I'm just back from a line builder who equips car-body plants. They need a floor-standing six-axis robot arm, on its own stand, for moving panels in spot-welding cells. With their sister firms they would take 3,000 a year.

**Work.** It carries 210 kg, tool included, at 2,655 mm from the first axis to the wrist centre. Their tools load the wrist with up to 1,200 N m about axes 4 and 5, and 650 N m about axis 6. From the floor up, the axes must cover ±185°, 60° back to 76° forward of upright, 312°, ±360°, ±125° and ±360°, at 120, 105, 110, 140, 140 and 220°/s. Repeatability is ±0.1 mm. The load must stay up when power fails.

**Tools.** They bolt to ISO 9409-1-125-6-M10. Larger ones use ISO 9409-1-160-6-M10, and some older ones centre on a 50 mm H7 bore. Three air lines and a signal cable run to the tool and must be replaceable without opening the arm. With these fitted and the tool pointing down, axis 6 must still turn through 200°.

**Cell.** The robot's feet stand 300 mm above a concrete floor, on no more than 1.1 × 1.2 m. A 1.5 t truck must lift the robot off its stand, on forks up to 180 × 70 mm set 900 mm apart between centres. Expect dust, weld spatter and two-shift running; parts warm by about 40 K. The customer's cabinet supplies 400 V three-phase power and plugs in at the back.

**Price.** They compare us with two catalogue arms. We need a works cost near 30,000 euros, without the cabinet. They also dislike stocking many kinds of spare motor.

# The design

**What 210 kg at 2,655 mm asks**

The shoulder axis stands 312 mm ahead of the first axis. The lower arm is 1,075 mm long. The forearm is 1,280 mm long and sits 225 mm above the elbow axis, so elbow to wrist centre is √(1,280² + 225²) = 1,300 mm. With the lower arm 76° forward, reach is 312 + 1,075 × sin 76° + 1,300 = 2,655 mm.

The flange is 215 mm beyond the wrist centre. A load there puts 2,060 N × 2.56 m = 5,270 N m on the shoulder. With the arm's own weight I estimate 10,500 N m, still to be tested.

**Springs take half the shoulder's load**

A shoulder drive for 10,500 N m would need about twice the motor and reducer of the other main axes. That strains the 30,000 euros and adds a further spare motor. A counterweight 0.5 m behind the axis would need 6,270 / (9.81 × 0.5) = 1,280 kg, which the truck could not lift along with the robot.

So a spring balancer swings between two cheeks of the turret and pulls on a 208 mm lever of the lower arm. At 76° forward it gives 30.3 kN × 0.207 m = 6,270 N m. One spring is not enough: the outer one, of 24 mm wire and 248 mm across, gives only 13 kN. Three more nest inside it, wound right and left by turns.

**Wrist motors at the elbow**

Three 11 kg motors at the wrist would cost the shoulder 33 × 9.81 × 1.3 m = 420 N m more than at the elbow. They therefore sit on the elbow housing and drive three concentric shafts of 50, 35 and 20 mm through the forearm. The price is more gears: mitre pairs at the wrist centre, three spur gears down one side of the wrist head, and another mitre pair to axis 6.

A parallel linkage would let the elbow motor sit low, but it cannot pass its dead points and so cannot give 312°. The elbow motor rides on the joint instead.

**Six joints, two motors**

Axes 1 to 3 share a 30 N m motor, and axes 4 to 6 a 12 N m one. Both reach 4,000 rpm, or 24,000°/s. Each joint has a bought cycloidal reducer whose main bearings carry the joint, helped at axis 5 by a bearing on the far side.

| Axis | Ratio | Speed available | Rated torque |
|---|---|---|---|
| 1 | 181 | 133°/s | 4,340 N m |
| 2 | 221 | 109°/s | 5,304 N m |
| 3 | 201 | 119°/s | 4,824 N m |
| 4 | 155 | 155°/s | 1,449 N m |
| 5 | 152 | 158°/s | 1,385 N m |
| 6 | 103 | 234°/s | 800 N m, the reducer's limit |

Torque is motor torque × ratio × an efficiency of 0.7 to 0.8. At the elbow, a load at the flange takes 2,060 × 1.515 = 3,120 N m, which leaves 1,700 N m for the forearm and wrist.

Repeatability favours putting gear play ahead of the reducer. Axis 1's gear pair has 0.2 mm of play at 117.5 mm radius. After 50:1 that is 0.09 mm in all at full reach.

**Holding the first joint**

Twelve M16 screws on a 270 mm circle clamp the first reducer to the base. At 110 kN each and a friction of 0.12 they hold 12 × 110 × 0.12 × 0.135 = 21 kN m, against a peak of 11 kN m.

**Iron, and one aluminium casting**

Base, turret, lower arm, elbow housing, wrist body and wrist head are hollow, with seats on several sides. At 3,000 a year, sand casting in ductile iron pays for its patterns and avoids long welded assemblies. It asks for about 1° of draft or more, cores with prints, and about 3 mm of stock on milled faces, 2 mm behind flanges.

The forearm is aluminium A356. Its plain tube, 146 mm across with an 11 mm wall, would weigh 12 kg more in iron. That adds 12 × 9.81 × 1.7 = 200 N m at the shoulder, which has nothing to spare.

I leave the casting without heat treatment, so it bears only about 90 MPa. A 68 kN M12 on a plain 24 mm washer would press with 220 MPa. Two steel half rings under the twelve heads bring the average down to 48 MPa. But with 7 mm of steel under a head, spreading at 45°, it is over 100 MPa close by, so the rings must be thicker.

Aluminium also grows more than the steel shaft: 700 mm × 40 K × 0.00001 = 0.28 mm. The rear shaft bearing therefore floats, with 1 mm of room.

The motor gears are hobbed from tempered 42CrMo4 bar, with no quench to distort them. The three narrower spur gears in the wrist head need induction-hardened teeth, not yet in the model. Lip seals and O-rings close the gear rooms against dust.

**Cables through the first axis, tool lines outside**

The harness rises on the first axis through a lined tube, 78 mm clear, to a mast on the turret. About 600 mm of it takes the twist, or 185 / 0.6 = 308° per metre. Beyond that it lies in loops at the shoulder and elbow, held by steel saddles over rubber cushions. No wire enters the wrist.

From valves and a junction box at the elbow, the tool's air lines and signal cable run in a bought hose above the forearm. One air line and one signal cable in the harness feed them. A spring retractor with 370 mm of travel takes up the slack, and a swivel clamp on the tool flange leads the hose round. The hose comes off without opening a gear room.

**Tool faces, forks and stand**

The flange has the 125 mm pattern. A cast adapter carries the 160 mm one, with a removable boss for 50 mm bores. Its rim is turned to the 200 mm of that standard. A rim of 182 mm would hold the threads, but leave 9 mm of gap all round in a tool that centres on it.

Four box-section pockets on the turret take the forks. Each slot is 84 mm high, with 219 mm clear between the screw heads and the outer wall.

The stand is two 40 mm plates with a drum welded between them, 920 × 1,010 mm. Loaded at full reach it would tip, so four M16 anchors hold it. Their size, number and depth must still be worked out for an emergency stop: 100 mm rods leave at most 42 mm for the concrete. The top plate's cut corners let a socket reach them.

**Order of assembly and service**

1. Weld the stand, then mill its lands, so that the feet sit in one plane. Anchor it and bolt on the base.
2. Fit the first reducer, turret, shoulder drive and lower arm.
3. Close the balancer in a press and pin it in.
4. Hoist on the elbow, then the forearm built on a bench with its shafts, then the wrist and tool flange.
5. Draw the harness up from the rear panel, and add the fork pockets and the hose.

Motors unscrew from outside, once the arm is propped, for their brakes go with them. Grease ports are reachable on the castings.

**Check against the brief**

- **Reach:** met, 2,655 mm.
- **210 kg:** to be tested with its centre at the flange, where I estimate that the worst angle leaves 5,280 N m to a drive rated 5,304. Holding it there continuously is missed once the centre lies more than about 10 mm further out, as it does on the 116 mm adapter.
- **Wrist moments:** met at the wrist, with 1,449, 1,385 and 800 N m. A tool that uses the full 1,200 N m straight ahead at full reach adds about 750 N m at shoulder and elbow. Holding it there continuously is missed; the drives can do so only briefly. At its worst angle the shoulder needs 5,280 + 750 = 6,030 N m, so axes 1 to 3 must share a stronger motor, with larger reducers at shoulder and elbow; the added weight and cost have to be worked out.
- **Axis ranges:** met with the tool's hose off; with it on, axes 4 to 6 are limited to what the hose allows, and the buyer must be asked whether that will do for axes 4 and 5. Axis 3 may use only the part that is free at each shoulder angle.
- **Speeds:** met unloaded by the motors' top speed; axis 2 has the least spare, 109 against 105°/s. Lifting the full load that fast takes 5,280 × 1.83 / 0.8 = 12 kW from a 5.5 kW motor, so the stronger motor must be chosen for this too.
- **Repeatability:** to be tested once warm. Until then the lower arm alone grows by 1,075 × 40 × 0.000011 = 0.47 mm, which the controller must correct.
- **Power failure:** every motor has a spring-applied brake; holding is to be tested.
- **Tool faces:** met for the threads, recesses and dowel holes of both standards, for the larger one's 200 mm rim and for the 50 mm bore. The adapter's locating pin is pressed into the flange's dowel hole and must be pulled for tools that bring their own.
- **Tool lines:** met from the elbow to the tool; missed for the two lines that feed them from the base, which run in the harness. These must run outside the arm too, with a loop round axis 1 to be worked out. Axis 6 should turn from −90 to +165° with the tool down, to be tested. For other poses I set limits in the controller: the dressed wrist stays within what the hose allows, and axis 5 bends no more than 100° while the clamp passes the forearm.
- **Stand:** met, 300 mm high and 920 × 1,010 mm.
- **Lifting:** met for the forks' size and spacing. About 1,145 kg without the stand is under 1.5 t, but the truck's load chart must be checked at the robot's centre of gravity. The pockets' strength is to be tested.
- **Dust and spatter:** to be tested.
- **Two-shift running:** not shown; the life of springs, gears, reducers and twisted cables must be worked out.
- **Warming by 40 K:** met in the forearm, 0.28 mm of growth in 1 mm of room.
- **400 V supply at the back:** met by two sockets in the rear panel. The buyer has yet to confirm that the cabinet holds the six amplifiers.
- **Cost:** not costed. Two motor sizes, bought reducers and the balancer serve it.

One weak spot stays open. The springs stay 31 to 33 mm clear of solid, where the usual rule asks 38 to 43; the can has no room for more, so it and the springs must grow by about 11 mm. The shoulder's buffers are not made for a run at full speed, and whether they bear the drive's peak torque is to be tested. They and their lugs must be sized to stop the loaded arm from that speed, and before the springs go solid. Axis 1 has only a post for a hard stop, so the controller alone limits it. The turret needs a trailing stop that meets the post just past 185° either way, and both must bear a stop from full speed.

Not yet in the model that follows:

- **Holding up its release:** anchors, buffers, axis 1's stop, main drives, balancer length, forearm half rings, hardened wrist gear teeth and feed lines.

design.py (build123d, millimetres) builds the pieces and their assembly, and ends with product, the parts list, where each made piece names the folder of its shop programs. Its other words: bodies: what moves as one, the first standing still; joins: how the copies of a body hold; joints: a tree, each at 0 in the pose drawn; holds_by: the pair that keeps a setting, or hand, or load; stops: copies that meet at the end of a range; loops: pins that close a linkage; couples: gears, screws, belts and cables; springs: their two ends; cables: drawn only; order: each copy with the way it comes from, and how far; show: about six seconds of the product at work; stands: false if it is held, hung or bolted down; mounted: what a wall, door or bench holds; slack: loose by nature, but captive; yearly: how many are made in a year; spec: the ratings, loads, sizes and flows of such a product; drives: what moves each axis; tools: tool points with their payload; harnesses: wires and cables with their ends, holds and runs, cut to length. Part 1 of 5:

FILE: design.py
"""Six-axis industrial robot, 210 kg at 2655 mm, on its riser, with fork pockets, dress pack and tool adapter."""

import functools
import math
from typing import NamedTuple

from build123d import *


# ---- Axes
RISER_H = 300
J2_AHEAD, J2_HIGH = 312, 670
ARM_L, FORE_UP, FORE_L, FLANGE_L = 1075, 225, 1280, 215
SWING, LEAN, DROOP, TILT = 6, 55.5, 24, 25
STOCK, BACK_STOCK = 3, 2  # on cast faces that are machined, and behind flanges
DRAFT = 1.1  # degrees, on patterns and in core boxes
SLOPE = math.tan(math.radians(DRAFT))
PITCH = {4: 0.7, 5: 0.8, 6: 1, 8: 1.25, 10: 1.5, 12: 1.75, 16: 2, 20: 2.5, 24: 3}
CLEAR = {4: 4.5, 5: 5.5, 6: 6.6, 8: 9, 10: 11, 12: 13.5, 16: 17.5, 20: 22}
HEAD_D = {4: 7, 5: 8.5, 6: 10, 8: 13, 10: 16, 12: 18, 16: 24, 20: 30}  # ISO 4762
HEX_KEY = {4: 3, 5: 4, 6: 5, 8: 6, 10: 8, 12: 10, 16: 14, 20: 17}
KEYS = {20: (6, 6, 3.5), 22: (6, 6, 3.5), 35: (10, 6, 3.7), 50: (14, 6, 4)}  # DIN 6885 by shaft: width, height, depth in the shaft; the low form from 35 on
GRIP = 0.02  # a P9 keyseat is this much narrower than its key, and an N7 seat than its bearing
BRACKET_T = 6  # plate that is tapped M6
BUNDLE, CUSHIONS = 46, {"Arm cushion": 40, "Swing cushion": 27}  # a saddle's window, and the bores that grip the harness on the arm and at J1
PLAY = 0.03  # off a spigot or a shaft that slides into its bore
PLUG_PITCH, PLUG_L = 1, 8  # taper plugs DIN 906
# A diamond pin clocks what a spigot centres. Its narrow lands let their distance stray by 0.13 at J1 and 0.09 at the tool
DIAMOND_LAND, DIAMOND_NECK = 2, 1
DIAMOND_PINS = {16: (30, 20), 10: (11, 9)}  # by diameter: lengths of the pressed shank and of the head


# ---- Drawing aids
def polar(r, angle):
    return r * math.cos(math.radians(angle)), r * math.sin(math.radians(angle))


def ring(d, count, start=0.0, skip=()):
    """Points evenly spaced on a circle."""
    return [polar(d / 2, start + 360 * k / count) for k in range(count) if k not in skip]


def groups(d, count, each, step, start):
    """Points on a circle in count groups, the first centred on start."""
    return [polar(d / 2, start + 360 * g / count + step * (k - (each - 1) / 2)) for g in range(count) for k in range(each)]


def corners(w, h, u=0.0, v=0.0):
    return [(u + a * w / 2, v + b * h / 2) for a, b in ((-1, -1), (1, -1), (1, 1), (-1, 1))]


def sector(r0, r1, a0, a1):
    """The corners of a lug between two radii and two angles."""
    return [polar(r0, a0), polar(r1, a0), polar(r1, (a0 + a1) / 2), polar(r1, a1), polar(r0, a1), polar(r0, (a0 + a1) / 2)]


def saddle_feet(d):
    return [(-d / 2 - 15, 0), (d / 2 + 15, 0)]


def look(way, x=0.0, y=0.0, z=0.0):
    """The plane through a point that looks along "+X" ... "-Z"; its u is X, or Y if it looks along X."""
    normal = [(1 if way[0] == "+" else -1) * (way[1] == a) for a in "XYZ"]
    return Plane((x, y, z), (0, 1, 0) if way[1] == "X" else (1, 0, 0), normal)


def arcs_face(arcs):
    """The face inside arcs (start, middle, end) and points that straight lines link."""
    edges = []
    for this, following in zip(arcs, arcs[1:] + arcs[:1]):
        if len(this) == 3:
            edges.append(Edge.make_three_point_arc(*this))
        if (this[-1] - following[0]).length > 1e-6:
            edges.append(Edge.make_line(this[-1], following[0]))
    face = Face(Wire(edges))
    return face if face.normal_at().Z > 0 else -face


def outline(points, on=Plane.XY, r=0.0):
    """A polygon of (u, v) or (u, v, corner radius)."""
    arcs = []
    for k, p in enumerate(points):
        here, radius = Vector(p[:2]), p[2] if len(p) > 2 else r
        a, b = ((Vector(points[i % len(points)][:2]) - here).normalized() for i in (k - 1, k + 1))
        half = math.radians(a.get_angle(b)) / 2
        arcs.append([here + a * (radius / math.tan(half)), here + (a + b).normalized() * (radius / math.sin(half) - radius), here + b * (radius / math.tan(half))] if radius else [here])
    return on * arcs_face(arcs)


def belt(circles, on=Plane.XY):
    """The outline that a belt takes anticlockwise round circles (u, v, radius); a negative radius presses it in."""
    ways = [math.atan2(b[1] - a[1], b[0] - a[0]) - math.acos((a[2] - b[2]) / math.dist(a[:2], b[:2])) for a, b in zip(circles, circles[1:] + circles[:1])]
    arcs = []
    for k, (u, v, r) in enumerate(circles):
        turn = (ways[k] - ways[k - 1]) % math.copysign(math.tau, r)
        arcs.append([Vector(u + r * math.cos(ways[k - 1] + turn * t), v + r * math.sin(ways[k - 1] + turn * t)) for t in (0, 0.5, 1)])
    return on * arcs_face(arcs)


def disc(d, on=Plane.XY, at=(0, 0)):
    return on * Pos(*at) * Face(Wire.make_circle(d / 2))


def spin(points, on=Plane.XY, mode=Mode.ADD):
    """Revolves (radius, height[, corner radius]) about the normal of a plane."""
    revolve(outline(points, Plane(on.origin, on.x_dir, -on.y_dir)), Axis(on.origin, on.z_dir), mode=mode)


def slab(face, high, edge=0.0, foot=0.0, taper=0.0, mode=Mode.ADD):
    """Extrudes a face and rounds its top and bottom edges before it joins the piece."""
    axis = Axis(face.center(), face.normal_at())
    with BuildPart(mode=Mode.PRIVATE) as block:
        extrude(face, high, taper=taper)
        for radius, end in ((edge, -1), (foot, 0)):
            if radius:
                fillet(block.faces().sort_by(axis)[end].edges(), radius)
    add(block.part, mode=mode)


def parted(face, ahead, behind, edge=0.0, mode=Mode.ADD):
    """A slab on each side of a face that lies in a parting, with draft both ways."""
    with BuildPart(mode=Mode.PRIVATE) as block:
        slab(face, ahead, edge, taper=DRAFT)
        slab(-face, behind, edge, taper=DRAFT)
    add(block.part, mode=mode)


def ridged(half, v0, v1):
    """The corners of a strip between v0 and v1, which narrows both ways from a parting at u = 0."""
    drop = half * SLOPE
    return [(-half, v0 + drop), (0, v0), (half, v0 + drop), (half, v1 - drop), (0, v1), (-half, v1 - drop)]


def blend(piece, radius):
    """Rounds the corners where the last feature meets the casting."""
    fillet(piece.edges(Select.NEW), radius)


def boss(on, at, d, high, edge=2):
    """Drafted round bosses whose tops lie in a plane."""
    for u, v in at:
        spin([(0, -high), (d / 2 + high / 10, -high), (d / 2, 0, edge), (0, 0)], Plane(on.from_local_coords((u, v)), on.x_dir, on.z_dir))


# ---- Machined features
class Seat(NamedTuple):
    """A round face or recess with its floor in a plane. core: the hole already there; lead: the chamfer of a seat that fits."""
    on: Plane
    d: float
    high: float = STOCK + 1
    core: float = 0
    lead: float = 0
    at: tuple = ((0, 0),)


class Land(NamedTuple):
    """A flat face, or a keyseat, milled down to a plane."""
    on: Plane
    w: float
    h: float
    at: tuple = ((0, 0),)
    high: float = STOCK + 1
    r: float = 10


class Groove(NamedTuple):
    """A groove for an O-ring of 2 mm cord, with its floor in a plane; d is its mean diameter."""
    on: Plane
    d: float
    w: float = 3
    high: float = 1.5
    at: tuple = ((0, 0),)


class Collar(NamedTuple):
    """The ring behind a flange that its screws bear on, or the stock round a turned rim, with its floor in a plane."""
    on: Plane
    d: float
    core: float
    high: float
    at: tuple = ((0, 0),)


class Vee(NamedTuple):
    """A short notch along u, sunk into a plane by a pointed cutter; a slanted drill starts square on its flank. d: its width; slope: that of its flanks."""
    on: Plane
    d: float
    long: float
    slope: float
    at: tuple = ((0, 0),)

    def deep(self):
        return self.d / 2 * math.tan(math.radians(self.slope))

    def flank(self):
        return Plane(self.on.location * Pos(0, -self.d / 4, -self.deep() / 2) * Rot(-self.slope, 0, 0))


class Holes(NamedTuple):
    """Holes from a plane down: "drill", "ream", "tap" or "tap through"; sink: diameter and depth of a counterbore; fine: the pitch of a fine thread."""
    on: Plane
    at: list
    d: float
    depth: float
    kind: str = "drill"
    sink: tuple = ()
    fine: float = 0

    def pitch(self):
        return self.fine or PITCH[self.d]

    def places(self, lift=0.0):
        return [self.on.location * Pos(u, v, lift - (self.sink[1] if self.sink else 0)) for u, v in self.at]

    def drilled(self):
        """Diameter and full depth of the drilled hole."""
        if self.kind.startswith("tap"):
            return math.floor((self.d - self.pitch()) * 10 + 0.51) / 10, self.depth + 2.5 * self.pitch()
        return self.d, self.depth


def grease_port(on, at, m, wall):
    """Tapped for a plug DIN 906, whose 1:16 taper jams and seals in the thread."""
    return Holes(on, at, m, wall, "tap through", fine=PLUG_PITCH)


def machine(cuts):
    """Takes seats, lands and holes out of the piece being built."""
    faces, holes = [], []
    for cut in cuts:
        with BuildPart(mode=Mode.PRIVATE) as tool:
            if isinstance(cut, Land):
                extrude(outline(corners(cut.w, cut.h), r=cut.r), cut.high)
            elif isinstance(cut, Groove):
                spin(corners(cut.w, cut.high, cut.d / 2, cut.high / 2))
            elif isinstance(cut, Collar):
                hoop(cut.core, cut.d, 0, cut.high)
            elif isinstance(cut, Vee):
                extrude(outline([(-cut.d / 2, 0), (0, -cut.deep()), (cut.d / 2, 0)], look("+X")), cut.long / 2, both=True)
                for end in (1, -1):
                    spin([(0, -cut.deep()), (cut.d / 2, 0), (0, 0)], Plane((end * cut.long / 2, 0, 0), (0, 1, 0), (0, 0, 1)))
            elif isinstance(cut, Seat):
                r, c = cut.d / 2, cut.lead
                spin([(0, 0), (r, 0), *([(r, cut.high - c)] if c else []), (r + c, cut.high), (0, cut.high)])
            else:
                r, (drill, deep) = cut.d / 2, cut.drilled()
                mouth = [(cut.sink[0] / 2, 0), (cut.sink[0] / 2, -cut.sink[1]), (r, -cut.sink[1])] if cut.sink else [(r, 0)]
                end = [(drill / 2, -cut.depth), (drill / 2, -deep), (0, -deep)] if cut.kind == "tap" else [(0, -cut.depth)]
                spin([(0, 0), *mouth, (r, -cut.depth), *end])
        (holes if isinstance(cut, Holes) else faces).extend(tool.part.moved(cut.on.location * Pos(u, v)) for u, v in cut.at)
    for tools in filter(None, (faces, holes)):
        add(tools, mode=Mode.SUBTRACT)


# ---- Cycloidal reducers
class Reducer(NamedTuple):
    outer: float
    spigot: float
    carrier: float
    length: float
    case: tuple  # from, flange from, flange to, to
    hollow: float
    input_d: float  # the input gear's pitch circle
    case_at: list
    case_m: int
    out_at: list
    out_m: int
    ratio: int  # 1 + pins x crank gear / input gear
    pins: int
    torque: int
    grams: tuple  # case, carrier, main bearing, disc, crank, input gear


RV = {
    1: Reducer(444, 380, 340, 113, (8, 8, 90, 97), 110, 144, ring(410, 24, skip=(0, 5, 6, 7, 12, 13, 14, 23)), 16, groups(270, 3, 4, 14, 60), 16, 50, 70, 4400, (30000, 29000, 1200, 7600, 1200, 2500)),
    2: Reducer(334, 284, 250, 138, (12, 25, 50, 129), 60, 21, ring(310, 24, 7.5), 12, groups(220, 3, 11, 10, 63), 12, 221, 44, 5400, (9700, 23700, 1450, 5500, 1480, 420)),
    3: Reducer(295, 256, 228, 121, (12, 24, 47, 113), 60, 21, ring(277, 24, 7.5), 10, groups(204, 3, 6, 19, 70) + groups(176, 3, 5, 19, 70), 10, 201, 40, 4900, (6000, 16800, 1030, 3730, 1080, 420)),
    4: Reducer(222, 184, 160, 76, (10, 31, 61, 69), 68, 66, ring(203, 16, 11.25), 8, groups(141, 4, 6, 11.5, 0), 8, 61, 80, 1500, (4400, 4800, 320, 1250, 155, 530)),
    5: Reducer(222, 184, 160, 78, (8, 40, 60, 66), 52, 35, ring(203, 16, 11.25), 8, groups(142, 1, 7, 11.5, 180) + groups(142, 1, 6, 11.5, 85) + groups(142, 1, 6, 11.5, 275), 8, 81, 44, 1500, (3550, 5600, 320, 1250, 360, 750)),
    6: Reducer(176, 140, 122, 56, (6, 32, 53, 56), 26, 25, groups(158, 4, 3, 13, 45), 8, ring(100, 12, 15), 8, 81, 40, 800, (2240, 2400, 120, 550, 150, 145)),
}


# ---- Servo motors: the flange face is z = 0, the shaft points to -z
class Motor(NamedTuple):
    square: float
    flange: float
    length: float
    cap_d: float
    cap_h: float
    pilot: float
    circle: float
    screw: int
    shaft_d: int
    shaft_l: float
    shoulder: float
    end_m: int
    torque: float
    peak: float
    kg: float
    plug: str


LARGE = Motor(174, 18, 245, 104, 45, 114.3, 200, 12, 35, 76, 20, 8, 30, 100, 29, "main")
SMALL = Motor(130, 12, 142, 90, 34, 110, 145, 8, 22, 34, 8, 6, 12, 36, 11, "power")


# ---- Base: z = 0 under its feet, its front toward -x
BASE_FRONT, BASE_REAR, BASE_HALF, BASE_PLATE, BASE_RELIEF = -310, 325, 305, 38, 10
BASE_TOP, J1_FACE, BASE_DECK, PANEL_X, PANEL_Z, HATCH_Y, HATCH_Z = 205, 200, 42, 420, 103, 300, 100
FOOT_AT = corners(500, 488, 4)
ANCHORS = Holes(look("+Z", z=BASE_PLATE - 2), corners(480, 476), CLEAR[20], BASE_PLATE - 2)
FEET = Holes(look("-Z"), [(-278, -205), (-278, 205), *corners(410, 550)], 24, BASE_PLATE)
FOOT_TAPS = Holes(look("+Z", z=BASE_PLATE), [(x, y) for x in (-283, -250) for y in (-279, 279)], 12, 20, "tap")
PANEL_TAPS = Holes(look("+X", PANEL_X, 0, PANEL_Z), corners(480, 156) + corners(160, 156), 6, 12, "tap")
HATCH_TAPS = Holes(look("+Y", 0, HATCH_Y, HATCH_Z), corners(136, 84), 6, 12, "tap")
BASE_DOWELS = Holes(FEET.on, [(295, -250), (295, 250)], 16, 22, "ream")  # they take J1's torque into the riser
GREASE_R, GREASE_Z = 152, 140  # J1's grease rises from the base through the reducer and leaves by the turret
BASE_PORT = Holes(look("-Y", 0, -260, GREASE_Z), [(0, 0)], 10, 10, "tap")
GREASE_SPOT_W = 18
GREASE_SPOT = Vee(look("+Z", 0, GREASE_SPOT_W / 4 - GREASE_R, J1_FACE), GREASE_SPOT_W, 9, 30)  # the spot face of the slanted way
BASE_WAY = [Holes(BASE_PORT.on, [(0, 0)], 8.5, 84), Holes(GREASE_SPOT.flank(), [(0, 0)], 7, 66)]
RATING_FACE = look("+Z", -284, 0, 52)
# The twelve M16 bear on the carrier's hard steel and are drawn to 110 kN, which holds 21,000 N m by friction. Their holes are blind, between two O-rings
J1_OUT_TAPS = Holes(look("+Z", z=J1_FACE), RV[1].out_at, 16, 27, "tap")
J1_DOWEL, BASE_RINGS = Holes(J1_OUT_TAPS.on, [(-96, 0)], 16, BASE_DECK, "ream"), {"Inner deck O-ring": 234, "Outer deck O-ring": 324}
DECK_HOLES = Holes(J1_OUT_TAPS.on, ring(192, 6, 30), CLEAR[8], BASE_DECK)  # in the dry part of the deck; they hold the casting while its feet are milled
BASE_CUTS = [
    Land(look("-Z"), 160, 150, FOOT_AT),
    Seat(look("+Z", z=BASE_TOP), 456, core=330),
    Seat(look("+Z", z=J1_FACE), RV[1].carrier - 8, BASE_TOP - J1_FACE + STOCK, core=146),
    Seat(look("+Z", z=J1_FACE), RV[1].carrier, BASE_TOP - J1_FACE, core=RV[1].carrier - 8, lead=1),
    Seat(ANCHORS.on, 40, 3, at=ANCHORS.at),
    Land(PANEL_TAPS.on, 530, 200, high=6),
    Land(HATCH_TAPS.on, 190, 128, [(0, -4)], 5),
    FOOT_TAPS,
    Holes(look("-Y", 385, -264, 100), [(0, -30), (0, 30)], 10, 15, "tap"),
    *[Groove(J1_OUT_TAPS.on.offset(-1.5), d + 3) for d in BASE_RINGS.values()],
    J1_OUT_TAPS, J1_DOWEL, DECK_HOLES, ANCHORS, FEET, BASE_DOWELS, PANEL_TAPS, HATCH_TAPS, GREASE_SPOT, *BASE_WAY, BASE_PORT,
]


@functools.cache
def base_skin():
    f, b, h, c = BASE_FRONT, BASE_REAR, BASE_HALF, 20
    parting = Plane.XY.offset(BASE_RELIEF)
    with BuildPart() as p:
        slab(outline([(f, c - h), (f + c, -h), (b - c, -h), (b, c - h), (b, h - c), (b - c, h), (f + c, h), (f, h - c)], parting, 6), BASE_PLATE - BASE_RELIEF, 4, taper=1.5)
        for x, way in ((f, 1), (b, -1)):  # feet
            for side in (1, -1):
                foot = [(x, side * (h - c), 6), (x + way * c, side * h, 6), (-way * 182, side * h), (-way * 182, side * 222), (-way * 222, side * 182), (x, side * 182)]
                extrude(outline(foot, look("-Z", z=BASE_RELIEF)), BASE_RELIEF + STOCK, taper=2)
        spin([(0, 30), (300, 30), (300, BASE_PLATE - 0.5), (270, BASE_PLATE + 4, 36), (247, 135, 200), (226, 186, 40), (224, BASE_TOP + STOCK), (0, BASE_TOP + STOCK)])  # the flared cone
        blend(p, 10)
        slab(outline(corners(180, 340, 225), parting, 8), 172, 6, taper=2)  # cable tunnel
        slab(outline(corners(34, 560, 306), parting, 12), 180, 5, taper=1)  # rear wall
        blend(p, 10)
        slab(outline(corners(116, 520, PANEL_X - 53), parting, 10), 186, 5, taper=1)  # connector box
        slab(outline(corners(176, 122, 0, HATCH_Y - 57), parting, 10), 152, 5, taper=1)  # side box
        slab(outline(corners(48, 20, 385, -254.5), parting, 4), 146, 1.2, taper=1)  # option pad
        slab(outline([(-22, -95), (22, -95), (18, 18, 17), (-18, 18, 17)], BASE_PORT.on.offset(-30)), 30, 7)  # grease boss, which runs out into the cone
        slab(outline(corners(14, 164, -262), Plane.XY.offset(30), 5), 34, 3, taper=2)  # guard of the rating plate
        blend(p, 6)
        slab(outline(corners(40, 164), RATING_FACE.offset(-22), 5), 22, 1, taper=4)
        slab(outline(corners(70, 42, 0, 252), Plane.XY.offset(150), 8), 125, 3, taper=1.5)  # post for an optional J1 stop
    return p.part


@functools.cache
def base_room():
    """The core, with its prints."""
    with BuildPart() as p:
        spin([(0, -30), (258, -30), (262, BASE_RELIEF), (234, 128, 100), (222, J1_FACE - BASE_DECK, 15), (76, J1_FACE - BASE_DECK, 5), (72, 250), (0, 250)])
        slab(outline(corners(26, 120, 0, -GREASE_R - 46), Plane.XY.offset(GREASE_Z - 13), 12), 50, foot=8, mode=Mode.SUBTRACT)  # rib round the grease way
        slab(outline(corners(296, 130, 0, 99), look("+X", 150), 20), 190)
        slab(outline(corners(456, 132, 0, PANEL_Z), look("+X", 330), 14), 140, foot=8)
        slab(outline(corners(110, 64), look("+Y", 0, 200, HATCH_Z), 14), 150)
    return p.part


def make_base():
    with BuildPart() as p:
        add(base_skin())
        add(base_room(), mode=Mode.SUBTRACT)
        machine(BASE_CUTS)
    return p.part


# ---- Turret: z = 0 under the base's feet
DECK_Z, DECK_TOP, DOME_TOP, J1_MOTOR_Z = J1_FACE + RV[1].case[2], 362, 392, 405
J1_MODULE, J1_TEETH = 2.5, (26, 94)
J1_MOTOR_Y = J1_MODULE * sum(J1_TEETH) / 2
HUB2_R, J2_FACE, J2_MOTOR_Y = 188, -160, 16
J2_CASE_Y = J2_FACE + RV[2].case[2]
TRUNNION, CAN_Y, CHEEK_GAP, CHEEK_T = (296, 624), -205, 360, 30
NEAR_Y, FAR_Y = CAN_Y - CHEEK_GAP / 2 - CHEEK_T, CAN_Y + CHEEK_GAP / 2 + CHEEK_T
PAD_Y, POCKET_X, POCKET_Z, PIN_D, PIN_SHOULDER, PIN_CIRCLE = NEAR_Y - 3, (-74, 170), 371, 40, 48, 68
J2_RANGE, STOP_R, STOP_Y, STOP_LUG = (-60, 76), 218, -60, (17, 47)  # the arm's lug spans these angles ahead of its axis
BUFFER_L, BUFFER_W, BUFFER_T, BUFFER_SUNK = 64, 32, 16, 6


def at_j2(way, y):
    return look(way, -J2_AHEAD, y, J2_HIGH)


def stop_face(angle, way):
    """A radial face on the shoulder barrel, at an angle from +x toward +z, that looks clockwise (-1) or anticlockwise (1)."""
    (c, s), (x, z) = polar(1, angle), polar(STOP_R, angle)
    return Plane((x - J2_AHEAD, STOP_Y, z + J2_HIGH), (0, 1, 0), (-s * way, 0, c * way))


STOP_ANGLES = (90 + STOP_LUG[1] + J2_RANGE[1] + 3, 90 + STOP_LUG[0] + J2_RANGE[0] - 3)
BUFFER_BEDS = [stop_face(a, way).offset(-BUFFER_SUNK) for a, way in zip(STOP_ANGLES, (-1, 1))]
J1_CASE_HOLES = Holes(look("+Z", z=DECK_TOP - 13), RV[1].case_at, CLEAR[16], DECK_TOP - 13 - DECK_Z, sink=(26, 3))
J1_MOTOR_TAPS = Holes(look("+Z", 0, J1_MOTOR_Y, J1_MOTOR_Z), ring(LARGE.circle, 4, 45), 12, 20, "tap")
J2_MOTOR_TAPS = Holes(at_j2("+Y", J2_MOTOR_Y), ring(LARGE.circle, 4, 45), 12, 20, "tap")
FAR_PAD_Y, FAR_POCKET_X = 238, (-163, 163)
TURRET_PARTING, CHEEK_MIDDLES = 325, (NEAR_Y + CHEEK_T / 2 + 1, FAR_Y - CHEEK_T / 2 - 1)
BARREL_TAP = Holes(Plane(at_j2("-Y", STOP_Y).location * Rot(0, 0, 139) * look("+X", HUB2_R).location), [(0, 12)], 8, 12, "tap")
POCKET_FACES = [(look("-Y", 0, PAD_Y, POCKET_Z), POCKET_X), (look("+Y", 0, FAR_PAD_Y, POCKET_Z), FAR_POCKET_X)]
POCKET_TAPS = [Holes(face, [(x + u, 0) for x in row for u in (-30, 0, 30)], 12, 21, "tap") for face, row in POCKET_FACES]
CHEEK_TAPS = [Holes(look("-Y", y=PAD_Y), at, m, CHEEK_T + 3, "tap through") for at, m in (([(88, 449), (137, 449)], 10), ([(214, 467), (214, 507)], 8))]
GUARD_TAPS = Holes(look("-Y", y=PAD_Y), [(-76, 436), (-34, 436)], 8, CHEEK_T + 3, "tap through")
TRUNNION_FACES = [look("-Y", TRUNNION[0], NEAR_Y, TRUNNION[1]), look("+Y", TRUNNION[0], FAR_Y, TRUNNION[1])]
DECK_TAPS = Holes(Plane((*polar(134, 248), 430), (*polar(1, 338), 0), (0, 0, 1)), saddle_feet(BUNDLE), 6, 12, "tap")
MAST_TAPS = Holes(look("-Y", y=FAR_Y - CHEEK_T), [(105, 445), (160, 505)], 8, 14, "tap")
TURRET_PORTS = [grease_port(look("+Z", z=DOME_TOP), [(112, 36)], 10, 24), grease_port(at_j2("+Y", J2_MOTOR_Y), [(0, 108)], 10, 32)]  # grease outlets of J1 and J2
COLUMN_TAPS = [Holes(look(way, -288, y, 430), [(0, -18), (0, 18)], 8, wall, "tap through") for way, y, wall in (("-Y", -108, 24), ("+Y", 6, 20))]
CHEEK_PADS = ((350, 76, 46, POCKET_Z - 5), (78, 26, -55, 436), (94, 54, 112, 448), (36, 78, 214, 486))
TURRET_CUTS = [
    Seat(look("-Z", z=DECK_Z), 470, core=366),
    Seat(look("-Z", z=DECK_Z + 9), RV[1].spigot, 9, core=366, lead=1),
    Land(J1_MOTOR_TAPS.on, 182, 184, [(0, 6)]),
    Seat(look("+Z", 0, J1_MOTOR_Y, J1_MOTOR_Z - 8), LARGE.pilot, 8, core=80, lead=1),
    Seat(look("+Z", z=DOME_TOP - 12), 120, 12, core=106, lead=1),
    Seat(at_j2("-Y", J2_CASE_Y), 352, core=276),
    Seat(at_j2("-Y", J2_CASE_Y + 12), RV[2].spigot, 12, core=276, lead=1),
    Seat(J2_MOTOR_TAPS.on, 270, core=104),
    Seat(at_j2("+Y", J2_MOTOR_Y - 8), LARGE.pilot, 8, core=104, lead=1),
    *[Land(look("-Y", x, PAD_Y, z), w + 6, h + 6) for w, h, x, z in CHEEK_PADS],
    Land(POCKET_TAPS[1].on, 116, 100, [(x, 16) for x in FAR_POCKET_X], STOCK + 2),
    *[cut for on in TRUNNION_FACES for cut in (Seat(on, 104), Seat(on.offset(-CHEEK_T - 1), PIN_SHOULDER, CHEEK_T + 1, lead=1), Holes(on, ring(PIN_CIRCLE, 4, 45), 8, 14, "tap"))],
    Holes(at_j2("-Y", J2_CASE_Y), RV[2].case_at, 12, 23, "tap"),
    J1_CASE_HOLES, J1_MOTOR_TAPS, J2_MOTOR_TAPS, *POCKET_TAPS, GUARD_TAPS, *CHEEK_TAPS, *COLUMN_TAPS, DECK_TAPS, MAST_TAPS, BARREL_TAP, *TURRET_PORTS,
]


@functools.cache
def turret_skin():
    """The deck is parted level; the shoulder and the cheeks are parted in their middle planes."""
    tx, tz = TRUNNION
    horn, half = [(226, 322, 8), (226, 425, 120), (tx + 411, tz + 539, 52), (72, 456, 190)], CHEEK_T / 2 - 1
    shoulder, parting = at_j2("-Y", STOP_Y), Plane.XY.offset(TURRET_PARTING)
    with BuildPart() as p:
        slab(belt([(0, 0, 253), (-282, -288, -140), (-108, NEAR_Y + 26, 22), (200, NEAR_Y + 26, 22), (420, -250, -200)], Plane.XY.offset(320)), DECK_TOP - 320, 6, 5, DRAFT)  # deck, and tray under the balancer
        spin([(0, DECK_TOP - 14), (223, DECK_TOP - 14), (226, DECK_TOP - 11), (228, DECK_TOP + 1), (0, DECK_TOP + 1)], mode=Mode.SUBTRACT)
        spin([(0, DECK_Z - STOCK), (228, DECK_Z - STOCK), (229, DECK_Z + 4), (254.4, DECK_Z + 4, 4), (255, TURRET_PARTING), (254.5, DECK_TOP - 15), (251, DECK_TOP - 13),
              (186, DECK_TOP - 13, 3), (180, DECK_TOP + 8, 12), (158, DOME_TOP, 14), (0, DOME_TOP)])  # bolt ring and gear dome
        slab(outline(corners(176, 178, 0, J1_MOTOR_Y + 3), Plane.XY.offset(DECK_Z + 10), 14), J1_MOTOR_Z + STOCK - DECK_Z - 10, 2, taper=1)  # J1 motor boss
        spin([(0, DOME_TOP), (71, DOME_TOP), (72, DOME_TOP + 20), (0, DOME_TOP + 20)], mode=Mode.SUBTRACT)  # room for the tools that cut and fill the seal's seat
        with BuildPart():  # near cheek, which swells round the trunnion
            parted(outline([(-134, 322, 8), *horn, (-98, 452, 12), (-112, 410, 12), (-134, 408, 8)], look("-Y", y=CHEEK_MIDDLES[0])), half + 1.6, half, 6)
            spin([(72, 0), (82, -2, 20), (700, -2), (700, 0)], TRUNNION_FACES[0], Mode.SUBTRACT)
        parted(outline([(72, 322, 8), *horn[:3], (72, 456, 60)], look("-Y", y=CHEEK_MIDDLES[1])), half, half, 6)  # far cheek
        slab(outline([(200, 330), (219, 330), (217, 415, 6), (202, 415, 6)], look("-Y", y=FAR_Y - 15)), CHEEK_GAP + 30)  # rib between them
        for on in TRUNNION_FACES:
            boss(on.offset(STOCK), [(0, 0)], 94, 16)
            blend(p, 8)
        for w, h, x, z in CHEEK_PADS:
            slab(outline(corners(w, h, x, z), look("-Y", y=NEAR_Y + 10), 6), 13 + STOCK, 2, taper=3)
        spin([(0, -STOCK), (172, -STOCK), (173, 1), (HUB2_R - 1, 1, 3), (HUB2_R, STOP_Y - J2_CASE_Y, 600), (HUB2_R - 2, 108, 26), (128, 118, 10),
              (124, J2_MOTOR_Y - J2_CASE_Y + STOCK), (0, J2_MOTOR_Y - J2_CASE_Y + STOCK)], at_j2("+Y", J2_CASE_Y))  # shoulder barrel
        parted(outline([(-232, 300, 20), (-318, 326, 16), (-322, 450, 90), (-420, 540, 20), (-300, 700, 20), (-128, 700, 20), (-122, 480, 200), (-95, 380, 20), (-150, 300, 20)], look("-Y", y=STOP_Y)), 44, 66, 14)  # column
        slab(outline(corners(22, 70), COLUMN_TAPS[0].on.offset(-10), 5), 10, 2, taper=5)
        blend(p, 10)
        slab(outline(corners(BUNDLE + 54, 36), DECK_TAPS.on.offset(-62), 10), 62, 2, taper=2)  # pedestal of a cable saddle
        for angle, way in zip(STOP_ANGLES, (1, -1)):  # buffer lugs
            lug = [polar(170, angle), (*polar(STOP_R + 23, angle), 5), (*polar(STOP_R + 24, angle + way * 5), 8), polar(180, angle + way * 30)]
            parted(outline(lug, shoulder), 42, 42, 3)
            blend(p, 6)
        parted(outline([polar(175, 100), (*polar(209, 108), 5), (*polar(209, 126), 5), polar(175, 134)], shoulder), 34, 14, 3)  # lug for an optional stop
        blend(p, 6)
        for bed in BUFFER_BEDS:
            extrude(outline(corners(BUFFER_L + 2, BUFFER_W + 2), bed, 5), BUFFER_T, mode=Mode.SUBTRACT)
        parted(outline([(-420, 530, 5), (-458, 496, 5), (-436, 466, 10), (-380, 432, 10), (-312, 432, 5), (-312, 500, 5)], look("-Y", y=STOP_Y)), 20, 5, 3)  # gusset under the barrel
        for x in FAR_POCKET_X:  # outriggers of the far fork pockets
            face = FAR_PAD_Y + STOCK + 1
            with BuildPart():
                parted(outline(corners(106, face - 160, x, (face + 160) / 2), parting, 5), 73, 15, 3)
                extrude(outline([(150, 340), (face - 38, 340, 6), (face - 34, 400), (150, 400)], look("+X", x)), 60, both=True, mode=Mode.SUBTRACT)
    return p.part


@functools.cache
def turret_room():
    """The cores, with their prints: J1 gear room, J2 reducer room and the hollow column."""
    with BuildPart() as p:
        spin([(0, 255), (184.5, 255), (185.4, DECK_Z - 2), (184, 321, 6), (140, 324, 6), (136, DOME_TOP - 24, 10), (54.5, DOME_TOP - 24), (53, 420), (0, 420)])
        spin([(0, 308), (42, 308), (42, J1_MOTOR_Z), (41, J1_MOTOR_Z + 30), (0, J1_MOTOR_Z + 30)], look("+Z", y=J1_MOTOR_Y))
        spin([(0, -20), (139.5, -20), (139.5, 94, 8), (53, 94), (53, 150), (0, 150)], at_j2("+Y", J2_CASE_Y))
        slab(outline([(-365, 345), (-245, 345), (-235, 372), (-150, 410), (-145, 545), (-235, 480), (-300, 470), (-300, 392), (-365, 392)], look("-Y", y=-14), 8), 70, 6, 6)
    return p.part


def make_turret():
    with BuildPart() as p:
        add(turret_skin())
        add(turret_room(), mode=Mode.SUBTRACT)
        machine(TURRET_CUTS)
    return p.part


# ---- Lower arm: J2 at the origin, J3 on +x, its front toward +z
HUB3_R, J3_FACE, ARM_OUT, ARM_IN, ARM_MID, ARM_WALL = 163, -225, -315, (-113, -182), -200, 14
WEB2_Y, WEB3_Y = J2_FACE - 40, J3_FACE - 24
LEVER, FORK_W, FORK_OUT = (-13, -208), 58, -272
CHANNEL_Z, CHANNEL_W, CHANNEL_FLOOR = 74, 76, -257
ARM_OUTLINE = [(0, 0, HUB2_R), (-212, -272, -150), (*LEVER, 56), (310, -290, -240), (690, -550, -500), (ARM_L, 0, HUB3_R + 2), (740, -603, 800), (110, -501, 700)]
ARM_SIDE = [(-230, ARM_IN[0]), (260, ARM_IN[0], 300), (620, ARM_IN[1], 600), (1280, ARM_IN[1]), (1280, -282), (905, -282, 70), (835, ARM_OUT, 70), (190, ARM_OUT, 500), (-230, -200)]
J3_RANGE, J3_LUG, J3_STOP_R = (-4, 308), (142.5, 162.5), 205  # the elbow's lug spans these angles, and meets the arm's block a degree past each end
ARM_BOSSES = [(216, 166), (324, 166), (767, 162), (768, -24), (878, -48)]
BOSS_TAPS = Holes(look("-Y", y=ARM_OUT - 4), ARM_BOSSES, 10, 10, "tap")
J2_OUT_HOLES = Holes(look("-Y", y=WEB2_Y), [(u, -v) for u, v in RV[2].out_at], CLEAR[12], J2_FACE - WEB2_Y)
J3_OUT_HOLES = Holes(look("-Y", ARM_L, WEB3_Y), [(u, -v) for u, v in RV[3].out_at], CLEAR[10], J3_FACE - WEB3_Y)
COVER_TAPS = Holes(look("-Y", 568, ARM_OUT - 3, 71), corners(202, 126), 6, 10, "tap")
HUB_TAP = Holes(look("-Y", y=-252), [(-62, -158)], 8, 12, "tap")
FORK_FACE = look("-Y", LEVER[0], FORK_OUT, LEVER[1])
FORK_BORE = Seat(FORK_FACE.offset(-125), PIN_D, 125, lead=1)
CLAMP_FACES = [look("-Y", 194, ARM_OUT - 4, 12), look("-Y", 905, ARM_OUT + 3, 66)]
CLAMP_HOLES = corners(36, 104, 14)
CLAMP_TAPS = [Holes(on, [(u * way, v) for u, v in CLAMP_HOLES], 6, 10, "tap") for on, way in zip(CLAMP_FACES, (1, -1))]
ARM_NIPPLES = [Holes(look("-Y", x, y, 4), [(0, 0)], 10, face - y, "tap through") for x, y, face in ((62, WEB2_Y, J2_FACE), (ARM_L + 44, WEB3_Y, J3_FACE))]
ARM_CUTS = [
    Seat(look("+Y", y=J2_FACE + 8), RV[2].carrier + 34, core=RV[2].carrier - 10),
    Seat(look("+Y", y=J2_FACE), RV[2].carrier, 8, core=160, lead=1),
    Seat(look("+Y", ARM_L, J3_FACE + 8), RV[3].carrier + 30, core=RV[3].carrier - 10),
    Seat(look("+Y", ARM_L, J3_FACE), RV[3].carrier, 8, core=140, lead=1),
    Seat(J2_OUT_HOLES.on, 256, core=170), Seat(J3_OUT_HOLES.on, 238, core=130),
    Seat(FORK_FACE, 100), FORK_BORE,
    Holes(FORK_FACE, ring(PIN_CIRCLE, 4, 45), 8, 14, "tap"),
    BOSS_TAPS, J2_OUT_HOLES, J3_OUT_HOLES, COVER_TAPS, HUB_TAP, *CLAMP_TAPS, *ARM_NIPPLES,
]


@functools.cache
def arm_skin():
    with BuildPart() as p:
        extrude(belt(ARM_OUTLINE, look("-Y", y=ARM_IN[0] + 1)), 210, taper=1)
        extrude(outline(ARM_SIDE), 400, both=True, mode=Mode.INTERSECT)
        for side, radius in ((-1, 22), (1, 5)):
            flanks = [e for f in p.faces() if abs(f.normal_at().Y) < 0.1 for e in f.edges()]
            fillet([e for f in p.faces() if side * f.normal_at().Y > 0.8 for e in f.edges() if e in flanks], radius)
        slab(outline(corners(262, 166), COVER_TAPS.on.offset(-6), 19), 6, 1.5, taper=15)  # land of the harness cover
        boss(look("-Y", y=ARM_OUT - 4), ARM_BOSSES, 30, 40)
        boss(FORK_FACE.offset(STOCK), [(0, 0)], 92, 40)
        for taps in CLAMP_TAPS:
            boss(taps.on, taps.at, 18, 36)
        for x, rv, face, web, dish, bowl in ((0, RV[2], J2_FACE, WEB2_Y, 92, 142), (ARM_L, RV[3], J3_FACE, WEB3_Y, 72, 138)):
            rim = max(math.hypot(*q) for q in rv.out_at) + 13
            spin([(0, -10), (dish - 10, -10, 10), (dish, STOCK), (rim, STOCK), (rim + 1, -3), (bowl, -3, 12), (bowl + 16, 140), (0, 140)], look("-Y", x, web), Mode.SUBTRACT)  # bowl with the bolt ring
            r, skirt = rv.carrier / 2, rv.outer / 2 + 3
            spin([(0, -2), (r - 42, -2), (r - 40, STOCK), (r - STOCK - 1, STOCK), (r - STOCK, 8 + STOCK), (r + 12, 8 + STOCK), (r + 13, 6), (skirt, 6, 3), (skirt + 2, 70), (0, 70)], look("+Y", x, face), Mode.SUBTRACT)  # skirt over the reducer
        for holes in ARM_NIPPLES:
            boss(holes.on, holes.at, 24, 14)
        spin([(0, 0), (30, 0, 4), (32, 45), (0, 45)], look("+Y", LEVER[0], FORK_OUT + 124, LEVER[1]), Mode.SUBTRACT)
        with BuildPart(mode=Mode.SUBTRACT):  # cable channel
            extrude(outline([(330, ARM_OUT - 5), (440, CHANNEL_FLOOR, 120), (700, CHANNEL_FLOOR, 120), (815, ARM_OUT - 5)]), 200)
            extrude(outline(corners(520, CHANNEL_W), look("+Y", 570, ARM_OUT - 5, CHANNEL_Z)), 70, taper=4, mode=Mode.INTERSECT)
        slab(outline(sector(STOP_R - 6, STOP_R + 26, -STOP_LUG[1], -STOP_LUG[0]), look("+Y", y=ARM_IN[0] - 10), 6), 95, 3, taper=1)  # J2 stop lug
        bent = 90 - LEAN - DROOP
        slab(outline(sector(HUB3_R + 5, J3_STOP_R + 6, J3_LUG[1] - bent - J3_RANGE[0] + 1, J3_LUG[0] - bent - J3_RANGE[1] + 359), look("-Y", ARM_L, ARM_IN[1] + 21), 3), 30, foot=2)  # J3 stop block
        boss(look("-Y", y=-258), [(-22, 166)], 18, 30, 5)  # for an optional J2 stop, left undrilled
        boss(HUB_TAP.on, HUB_TAP.at, 18, 30, 3)
        slab(outline([(790, 170), (872, 170), (866, 199, 4), (796, 199, 4)], look("-Y", y=ARM_IN[1] - 1)), 104, 4, taper=DRAFT)  # land on the front flank
    return p.part


@functools.cache
def arm_room():
    """The cores: the hollow beam with its prints, and the fork's slot."""
    w = ARM_WALL
    with BuildPart() as p:
        extrude(outline([(185, -50), (300, -50 + w, 100), (780, -50 + w, 100), (935, -96), (898, 20, 150), (975, 158, 8), (760, 194 - w, 400), (95, 194 - w), (185, 60, 100)], look("-Y", y=-100), 14), 230)
        extrude(outline([(50, ARM_IN[0] - w), (258, ARM_IN[0] - w, 300), (618, ARM_IN[1] - w, 600), (1000, ARM_IN[1] - w), (1000, -282 + w + 3), (900, -282 + w + 3, 70), (830, ARM_OUT + w + 3, 60), (190, ARM_OUT + w + 3, 300), (50, ARM_OUT + w + 42)]), 400, both=True, mode=Mode.INTERSECT)
        extrude(outline([(318, ARM_OUT), (436, CHANNEL_FLOOR + w, 130), (704, CHANNEL_FLOOR + w, 130), (835, ARM_OUT)], Plane.XY.offset(CHANNEL_Z)), CHANNEL_W / 2 + w - 3, both=True, mode=Mode.SUBTRACT)
        slab(outline(sector(STOP_R - 40, STOP_R + 42, STOP_LUG[0] - 7, STOP_LUG[1] + 9), look("-Y", y=ARM_IN[0]), 10), 28, 6, mode=Mode.SUBTRACT)  # the wall is doubled under the stop lug
        spin([(0, -130), (30, -130), (33, 0), (29, 150), (0, 150)], look("-Y", 297, ARM_MID, 82))
        spin([(0, -60), (31, -60), (33, 0), (33, 10), (0, 10)], look("-Y", 830, ARM_MID, 60))
        slab(outline([(137, 10), (205, 10), (205, 72), (118, 72)], look("-Y", y=WEB2_Y + 5), 10), 56, 4, taper=2)  # window in the shoulder's bowl
        slab(outline([(-190, -160), (-190, -290), (170, -290), (170, -160)], look("-Y", y=CAN_Y + FORK_W / 2)), FORK_W)
    return p.part


def make_lower_arm():
    with BuildPart() as p:
        add(arm_skin())
        add(arm_room(), mode=Mode.SUBTRACT)
        machine(ARM_CUTS)
    return p.part


# ---- Elbow housing and forearm: J3 at the origin, the forearm along -x, FORE_UP above it
J3_CASE_Y, J3_MOTOR_Y = J3_FACE + RV[3].case[2], -73
MOTOR_X, FORE_X, FORE_SPIGOT, FORE_FLANGE, ELBOW_TOP, BRACKET_Y = -125, -258, 150, 17, 364, -138
WRIST_MODULE, WRIST_TEETH, MOTOR_ANGLE = 2, {4: (26, 66), 5: (32, 60), 6: (30, 38)}, {4: 44, 5: 136, 6: 270}
MOTOR_AT = {j: polar(WRIST_MODULE * sum(z) / 2, MOTOR_ANGLE[j]) for j, z in WRIST_TEETH.items()}
MOTOR_FACE, J4_FACE = MOTOR_X + 5, -1046
J4_CASE_X = J4_FACE + RV[4].case[2]
PINION_L, OUTBOARD_X, OUTBOARD_AT = 94, -238, [MOTOR_AT[4], MOTOR_AT[5]]  # the long pinions end in bearings of their own
END_ROOM = 1  # between a floating bearing and the floor of its seat
TUBE_R, TUBE_WALL, FORE_PADS = 73, 11, (-770, -598, -432)


def on_fore(way, x):
    return look(way, x, 0, FORE_UP)


WRIST_MOTOR_HOLES = [(y + u, z + v) for y, z in MOTOR_AT.values() for u, v in ring(SMALL.circle, 4, 45)]
WRIST_MOTOR_TAPS = Holes(on_fore("+X", MOTOR_FACE), WRIST_MOTOR_HOLES, 8, 10, "tap")
ELBOW_PORTS = [grease_port(face, [(0, 0)], 10, wall) for face, wall in ((look("+X", HUB3_R, -119), 39), (look("+Z", -205, 0, FORE_UP + 104), 20), (look("+Y", -205, 103, FORE_UP - 10), 20))]  # for grease
FORE_RING, FORE_CIRCLE = FORE_SPIGOT + 1, 220
RIB_TAPS = Holes(look("-Y", -86, -158, 188), [(0, -18), (0, 18)], 8, 24, "tap through")
CHIN_DRAINS = Holes(look("-Y", y=-132), [(-205, 94), (-186, 50)], 9, 52)
J3_MOTOR_TAPS = Holes(look("+Y", y=J3_MOTOR_Y), ring(LARGE.circle, 4, 45), 12, 20, "tap")
FORE_HOLES = Holes(on_fore("-X", FORE_X - FORE_FLANGE), ring(FORE_CIRCLE, 12), CLEAR[12], FORE_FLANGE)
DRESS_TAPS = Holes(look("+Z", -198, 0, ELBOW_TOP), corners(56, 110), 10, 17, "tap")
BRACKET_TAPS = Holes(look("-Y", -218, BRACKET_Y, 250), [(0, -10), (0, 10)], 8, 14, "tap")
CHIN = ((-243, 110), (-165, -75))  # the sloping front of the housing
CHIN_WAY = Vector(CHIN[1][1] - CHIN[0][1], 0, CHIN[0][0] - CHIN[1][0]).normalized()
CHIN_SADDLE = Holes(Plane(Vector(-204, 32, 17.5) - CHIN_WAY * 32 * SLOPE, Vector(0, 1, 0) - CHIN_WAY * SLOPE, CHIN_WAY + Vector(0, SLOPE, 0)), [(v, u) for u, v in saddle_feet(BUNDLE)], 6, 10, "tap")
SPARE_TAPS = [BRACKET_TAPS._replace(at=[(0, 30)]), Holes(look("-Y", MOTOR_X - 13, -136, 314), [(0, 0)], 6, 10, "tap")]
ELBOW_CUTS = [
    Seat(look("-Y", y=J3_CASE_Y), 310, core=248),
    Seat(look("-Y", y=J3_CASE_Y + 12), RV[3].spigot, 12, core=248, lead=1),
    Land(J3_MOTOR_TAPS.on, 184, 184),
    Seat(look("+Y", y=J3_MOTOR_Y - 8), LARGE.pilot, 8, core=104, lead=1),
    Seat(on_fore("-X", FORE_X), 256, 2 * STOCK, core=140),
    Seat(on_fore("-X", FORE_X + 1.5), FORE_RING + 6, 1.5, core=140),
    Seat(on_fore("-X", FORE_X + 10), FORE_SPIGOT, 8.5, core=140, lead=1),
    Land(WRIST_MOTOR_TAPS.on, 128, 128, list(MOTOR_AT.values())),
    Seat(on_fore("+X", MOTOR_FACE - 6), SMALL.pilot, 6, core=52, lead=1, at=list(MOTOR_AT.values())),
    Seat(on_fore("+X", OUTBOARD_X - 10), 24, 22, at=OUTBOARD_AT),
    Seat(on_fore("+X", OUTBOARD_X), 32, 12, core=24, at=OUTBOARD_AT),
    Seat(DRESS_TAPS.on, 40, at=DRESS_TAPS.at),
    Holes(look("-Y", y=J3_CASE_Y), RV[3].case_at, 10, 20, "tap"),
    Holes(on_fore("-X", FORE_X), FORE_HOLES.at, 12, 24, "tap"),
    *ELBOW_PORTS, WRIST_MOTOR_TAPS, J3_MOTOR_TAPS, DRESS_TAPS, BRACKET_TAPS, *SPARE_TAPS, CHIN_SADDLE, RIB_TAPS, CHIN_DRAINS,
]


@functools.cache
def elbow_skin():
    """Parted in the plane of the forearm."""
    (y, z), low = MOTOR_AT[4], MOTOR_AT[6][1]
    with BuildPart() as p:
        spin([(0, -STOCK), (151, -STOCK), (152, 1), (HUB3_R - 1.6, 1, 3), (HUB3_R, 80, 20), (125, 94, 10), (0, 94)], look("+Y", y=J3_CASE_Y))  # J3 barrel
        slab(outline(corners(177, 177), look("+Y", y=J3_MOTOR_Y - 19), 16), 19 + STOCK, taper=2)
        parted(outline([(CHIN[0][0], 200), *CHIN, (-116, -75), (-116, 70), (-132, 90), (-132, 200)], look("-Y"), 12), 132, 66, 8)  # chin
        blend(p, 10)
        slab(outline([(-64, low - 64), (64, low - 64), (64, z - 64), (y + 64, z - 64), (y + 64, z + 64), (-y - 64, z + 64), (-y - 64, z - 64), (-64, z - 64)], on_fore("+X", MOTOR_X - 26), 14), 24, foot=5, taper=DRAFT)  # motor plate
        for u, v in MOTOR_AT.values():
            slab(outline(corners(123, 123, u, v), on_fore("+X", MOTOR_X - 4), 12), MOTOR_FACE - MOTOR_X + 4 + STOCK, taper=3)
        spin([(0, -11), (98, -11, 5), (104, 83, 10), (125, 87, 3), (125, 121), (0, 121)], on_fore("-X", MOTOR_X - 15))  # gear case and flange
        for side in (1, -1):
            spin([(0, 0), (52, 0), (46, 98, 24), (0, 98)], look("-X", MOTOR_X - 15, side * y, FORE_UP + z))  # pinion domes
            blend(p, 10)
        boss(DRESS_TAPS.on.offset(STOCK), DRESS_TAPS.at, 30, 62)
        blend(p, 3)
        with BuildPart():  # side rib, with its pocket; behind the motor plate it runs on as a fin
            slab(outline([(-191, 190), (-181, 250), (-153, 285), (-104, 283), (-44, 140), (-150, 40)], look("-Y", y=-90), 10), 62, 4, taper=DRAFT)
            extrude(outline([(-130, -80), (-129, -134), (0, -134), (0, -80)]), 300, mode=Mode.SUBTRACT)
            slab(outline([(-179, -198), (-172, -248), (-146, -256), (-146, -198)], look("+Y", y=-153), 9), 22, 4, taper=8, mode=Mode.SUBTRACT)
        slab(outline(corners(30, 68, -218, 257), look("-Y", y=-85), 8), -85 - BRACKET_Y, 2, taper=DRAFT)  # pad for the cable bracket
        slab(outline(corners(16, 44), SPARE_TAPS[1].on.offset(-10), 5), 10, 2, taper=5)  # pad on the motor plate's edge
        slab(outline(corners(24, 58, -86, 188), look("-Y", y=-135), 6), 23, 2, taper=DRAFT)
        slab(outline(sector(HUB3_R - 8, J3_STOP_R + 1, *J3_LUG), look("-Y", y=J3_CASE_Y + 50), 4), 48, 2, taper=DRAFT)  # J3 stop lug
    return p.part


@functools.cache
def elbow_room():
    """The cores, with their prints: J3 reducer room, wrist gear room and the pocket in the chin."""
    with BuildPart() as p:
        spin([(0, -35), (124, -35), (125.5, -STOCK - 1), (125.5, 76, 5), (53, 76), (53, 120), (0, 120)], look("+Y", y=J3_CASE_Y))
        spin([(0, 0), (84, 0, 6), (88, 86, 6), (71, 86, 2), (71, 165), (0, 173)], on_fore("-X", MOTOR_X - 15))
        mouth = [(18.5, 101), (13, 106.5), (0, 106.5)]  # it leads a bearing into its seat
        for j, wall in ((4, [(33, -30), (33, 101, 3), *mouth]), (5, [(38, -30), (38, 70, 10), (28, 101, 3), *mouth]), (6, [(36, -30), (36, 54, 5), (0, 54)])):
            spin([(0, -30), *wall], look("-X", MOTOR_X, MOTOR_AT[j][0], FORE_UP + MOTOR_AT[j][1]))
        parted(outline([(-222, 105), (-153, -59), (-129, -59), (-129, 62), (-159, 105)], look("-Y", y=64), 10), 144, 70, 6)
    return p.part

def make_elbow_housing():
    with BuildPart() as p:
        add(elbow_skin())
        add(elbow_room(), mode=Mode.SUBTRACT)
        machine(ELBOW_CUTS)
    return p.part


FORE_BEARING_X = (FORE_X + 8, -950)  # the outer faces of the J4 shaft's bearings; the rear one floats, flush with the spigot
FORE_SEAL, FORE_SEAL_X = (50, 72, 8), (FORE_BEARING_X[0] - 26, FORE_BEARING_X[1] + 26)  # a lip seal behind each keeps the grease out of the tube
FORE_PORTS = [grease_port(look(way, J4_CASE_X + 19, 0, FORE_UP + side * 111), [(0, 0)], 8, 29) for way, side in (("+Z", 1), ("-Z", -1))]  # J4 grease in and out
PAD_TAPS = Holes(look("+Z", z=FORE_UP + TUBE_R + 7), [(x, y) for x in FORE_PADS for y in (-18, 18)], 8, 10, "tap")
FORE_CUTS = [
    *FORE_PORTS,
    Seat(on_fore("+X", FORE_X + 8), FORE_SPIGOT + 12, core=62),
    Seat(on_fore("+X", FORE_X - 8 - END_ROOM), 80, 16 + END_ROOM, core=62, lead=1),
    Seat(on_fore("-X", J4_CASE_X), 230, 6, core=170),
    Seat(on_fore("-X", J4_CASE_X + 10), RV[4].spigot, 10, core=170, lead=1),
    Seat(on_fore("-X", FORE_BEARING_X[1] + 16), 80 - GRIP, 16, core=62, lead=1),
    *[Seat(on_fore(way, x), FORE_SEAL[1], deep, core=62, lead=0.5) for way, x, deep in zip(("+X", "-X"), FORE_SEAL_X, (10 - END_ROOM, 10))],
    Collar(FORE_HOLES.on, 256, 192, 6),
    Holes(on_fore("-X", J4_CASE_X), RV[4].case_at, 8, 21, "tap"),
    PAD_TAPS,
    Holes(on_fore("+X", FORE_X), FORE_HOLES.at, CLEAR[12], FORE_FLANGE),
]


@functools.cache
def forearm_skin(stock=0):
    """With stock: as cast round its spigot."""
    back, front, r = -FORE_X, -J4_CASE_X, TUBE_R
    spigot = (FORE_SPIGOT - PLAY) / 2 + stock
    with BuildPart() as p:
        spin([(0, back - 8 - STOCK), (spigot, back - 8 - STOCK), (spigot, back - stock), (125, back - stock), (125, back + FORE_FLANGE + BACK_STOCK, 3), (88, back + FORE_FLANGE + BACK_STOCK + 2, 10), (r, back + 85, 250),
              (r, front - 70, 70), (100, front - 30, 12), (111, front - 27, 3), (111, front + STOCK), (0, front + STOCK)], on_fore("-X", 0))
        for x in FORE_PADS:
            slab(outline(corners(36, 72, x), Plane.XY.offset(FORE_UP + r - 18), 12), 25, 3, taper=8)
            blend(p, 10)
    return p.part


@functools.cache
def forearm_room():
    """The core, with its prints."""
    back, front, r = -FORE_X, -J4_CASE_X, TUBE_R - TUBE_WALL
    seat = -FORE_BEARING_X[1]
    with BuildPart() as p:
        spin([(0, back - 70), (32, back - 68), (32, back + 23), (69, back + 25, 8), (r, back + 85, 200), (r, seat - 33, 10), (32, seat - 31), (32, seat), (70, seat, 6), (88, front - 19, 3), (88, front + 60), (0, front + 63)], on_fore("-X", 0))
    return p.part


def make_forearm():
    with BuildPart() as p:
        add(forearm_skin())
        add(forearm_room(), mode=Mode.SUBTRACT)
        machine(FORE_CUTS)
    return p.part


BACKING_R, BACKING_T = (97, 124), 12
BACKING_HOLES = Holes(look("+Z", z=BACKING_T), ring(FORE_CIRCLE, 12, 15)[:6], CLEAR[12], BACKING_T, sink=(20, 5))


def backing_ring_face():
    inner, outer = BACKING_R
    return arcs_face([[Vector(outer, 0.5), Vector(0, outer), Vector(-outer, 0.5)], [Vector(-inner, 0.5), Vector(0, inner), Vector(inner, 0.5)]])


def make_backing_ring_half():
    with BuildPart() as p:
        extrude(backing_ring_face(), BACKING_T)
        machine([BACKING_HOLES])
    return p.part


# ---- Wrist body: the wrist centre at the origin, the forearm toward +x
WRIST_X, WRIST_FLANGE, J5_FACE, J5_FLANGE, SUPPORT_Y = FORE_L + J4_FACE, 18, 72, 10, -56
SLEEVE_D, SLEEVE_FLANGE, SUPPORT_D = 88, 118, 52
J4_OUT_HOLES = Holes(look("+X", WRIST_X), RV[4].out_at, CLEAR[8], WRIST_FLANGE)
J5_OUT_HOLES = Holes(look("+Y", y=J5_FACE), RV[5].out_at, CLEAR[8], J5_FLANGE)
SUPPORT_TAPS = Holes(look("-Y", y=SUPPORT_Y), ring(65, 6), 5, 10, "tap")
SUPPORT_RING, HOSE_PAD = 72, look("-Y", WRIST_X - 2, -99)
NECK_FLATS, NECK_PAD = [look(way, 172).offset(60.5) for way in ("+Z", "-Z")], (28, 30, 1.5)  # pads that the head meets if J5 overruns
WRIST_CUTS = [
    Seat(look("+X", WRIST_X + 8), 196, core=150),
    Seat(look("+X", WRIST_X), RV[4].carrier, 8, core=80, lead=1),
    Seat(look("+X", WRIST_X - 13), SLEEVE_FLANGE + 2, 13, core=80),
    Seat(look("+X", WRIST_X - 48), SLEEVE_D, 35, core=80, lead=1),
    Seat(look("+Y", y=J5_FACE + 4), 186, core=150),
    Seat(look("+Y", y=J5_FACE), RV[5].carrier, 4, core=80, lead=1),
    Seat(SUPPORT_TAPS.on, 100, core=44),
    Seat(look("-Y", y=-38), SUPPORT_D, -38 - SUPPORT_Y, core=44, lead=1),
    Land(HOSE_PAD, 30, 100), Holes(HOSE_PAD, [(0, -36), (0, 36)], 6, 8, "tap"), Holes(HOSE_PAD, [(0, 0)], 4, 6, "tap"),
    Groove(SUPPORT_TAPS.on.offset(-1.5), SUPPORT_RING + 3),
    Collar(look("-X", WRIST_X - WRIST_FLANGE), 196, 124, 5), Collar(look("-Y", y=J5_FACE - J5_FLANGE), 186, 125, 4),
    J4_OUT_HOLES, J5_OUT_HOLES, SUPPORT_TAPS,
]


@functools.cache
def wrist_skin():
    x, y = WRIST_X, J5_FACE
    with BuildPart() as p:
        spin([(0, 0), (51, 0), (51, 110, 60), (57, 135, 60), (60, x - WRIST_FLANGE - BACK_STOCK - 1.5, 2), (81, x - WRIST_FLANGE - BACK_STOCK, 8), (83, x - 13), (94, x - 12, 3), (95, x + 8 + STOCK),
              (77, x + 8 + STOCK), (77, x + STOCK), (0, x + STOCK)], Plane((0, 0, 0), (0, 0, -1), (1, 0, 0)))  # neck and J4 flange
        spin([(0, SUPPORT_Y - STOCK), (44, SUPPORT_Y - STOCK), (45, SUPPORT_Y + 1), (54, SUPPORT_Y + 2, 6), (54, 25, 40), (61, y - J5_FLANGE - BACK_STOCK - 1.8, 2), (88, y - J5_FLANGE - BACK_STOCK, 5), (90, y + 4 + STOCK),
              (77, y + 4 + STOCK), (77, y + STOCK), (0, y + STOCK)], Plane((0, 0, 0), (0, 0, -1), (0, 1, 0)))  # gear barrel and J5 flange
        blend(p, 4)
        for way in ("+Z", "-Z"):  # pad for a hose bracket
            slab(outline(corners(18, 22), look(way, HOSE_PAD.origin.X, HOSE_PAD.origin.Y + 11 - STOCK), 2), 46, 1.5, taper=1.2)
        for flat in NECK_FLATS:
            slab(outline(corners(38, 44), flat.offset(-10.5), 8), 10.5, 2, taper=12)
            slab(outline([(-92, -20), (-34, -14), (-34, 14), (-92, 20)], flat.offset(-15.5), 8), 11, 3, taper=12)  # rib along the neck
    return p.part


@functools.cache
def wrist_room():
    """The core."""
    with BuildPart() as p:
        spin([(0, 0), (40.5, 0), (40.5, 102), (49, 140), (49, WRIST_X - 52), (41, WRIST_X - 42), (41, WRIST_X + 30), (0, WRIST_X + 30)], Plane((0, 0, 0), (0, 0, -1), (1, 0, 0)))
        spin([(0, -80), (23, -80), (23, -42.5), (41, -42.5), (41, 100), (0, 100)], Plane((0, 0, 0), (-1, 0, 0), (0, 1, 0)))
    return p.part


def make_wrist_body():
    with BuildPart() as p:
        add(wrist_skin())
        add(wrist_room(), mode=Mode.SUBTRACT)
        machine(WRIST_CUTS)
    return p.part


# ---- Wrist head: the wrist centre at the origin, the flange toward -z
SPUR_TEETH, IDLER_FLANGE, IDLER_RECESS = 26, 75, 80  # the idler pin's flange clears the lugs of the cross shafts' circlips
CROSS_Z = -2 * WRIST_MODULE * SPUR_TEETH
CHEEK_Y, GEAR_FLOOR_Y, J6_FACE = (-98, -58), -78, -197
J5_CASE_Y, J6_CASE_Z = J5_FACE + RV[5].case[1], J6_FACE + RV[6].case[2]
CHEEK = [(-50, -142, 6), (50, -142, 6), (64, -122, 10), (64, 38, 24), (38, 72, 14), (-38, 72, 14), (-64, 38, 24), (-64, -122, 10)]
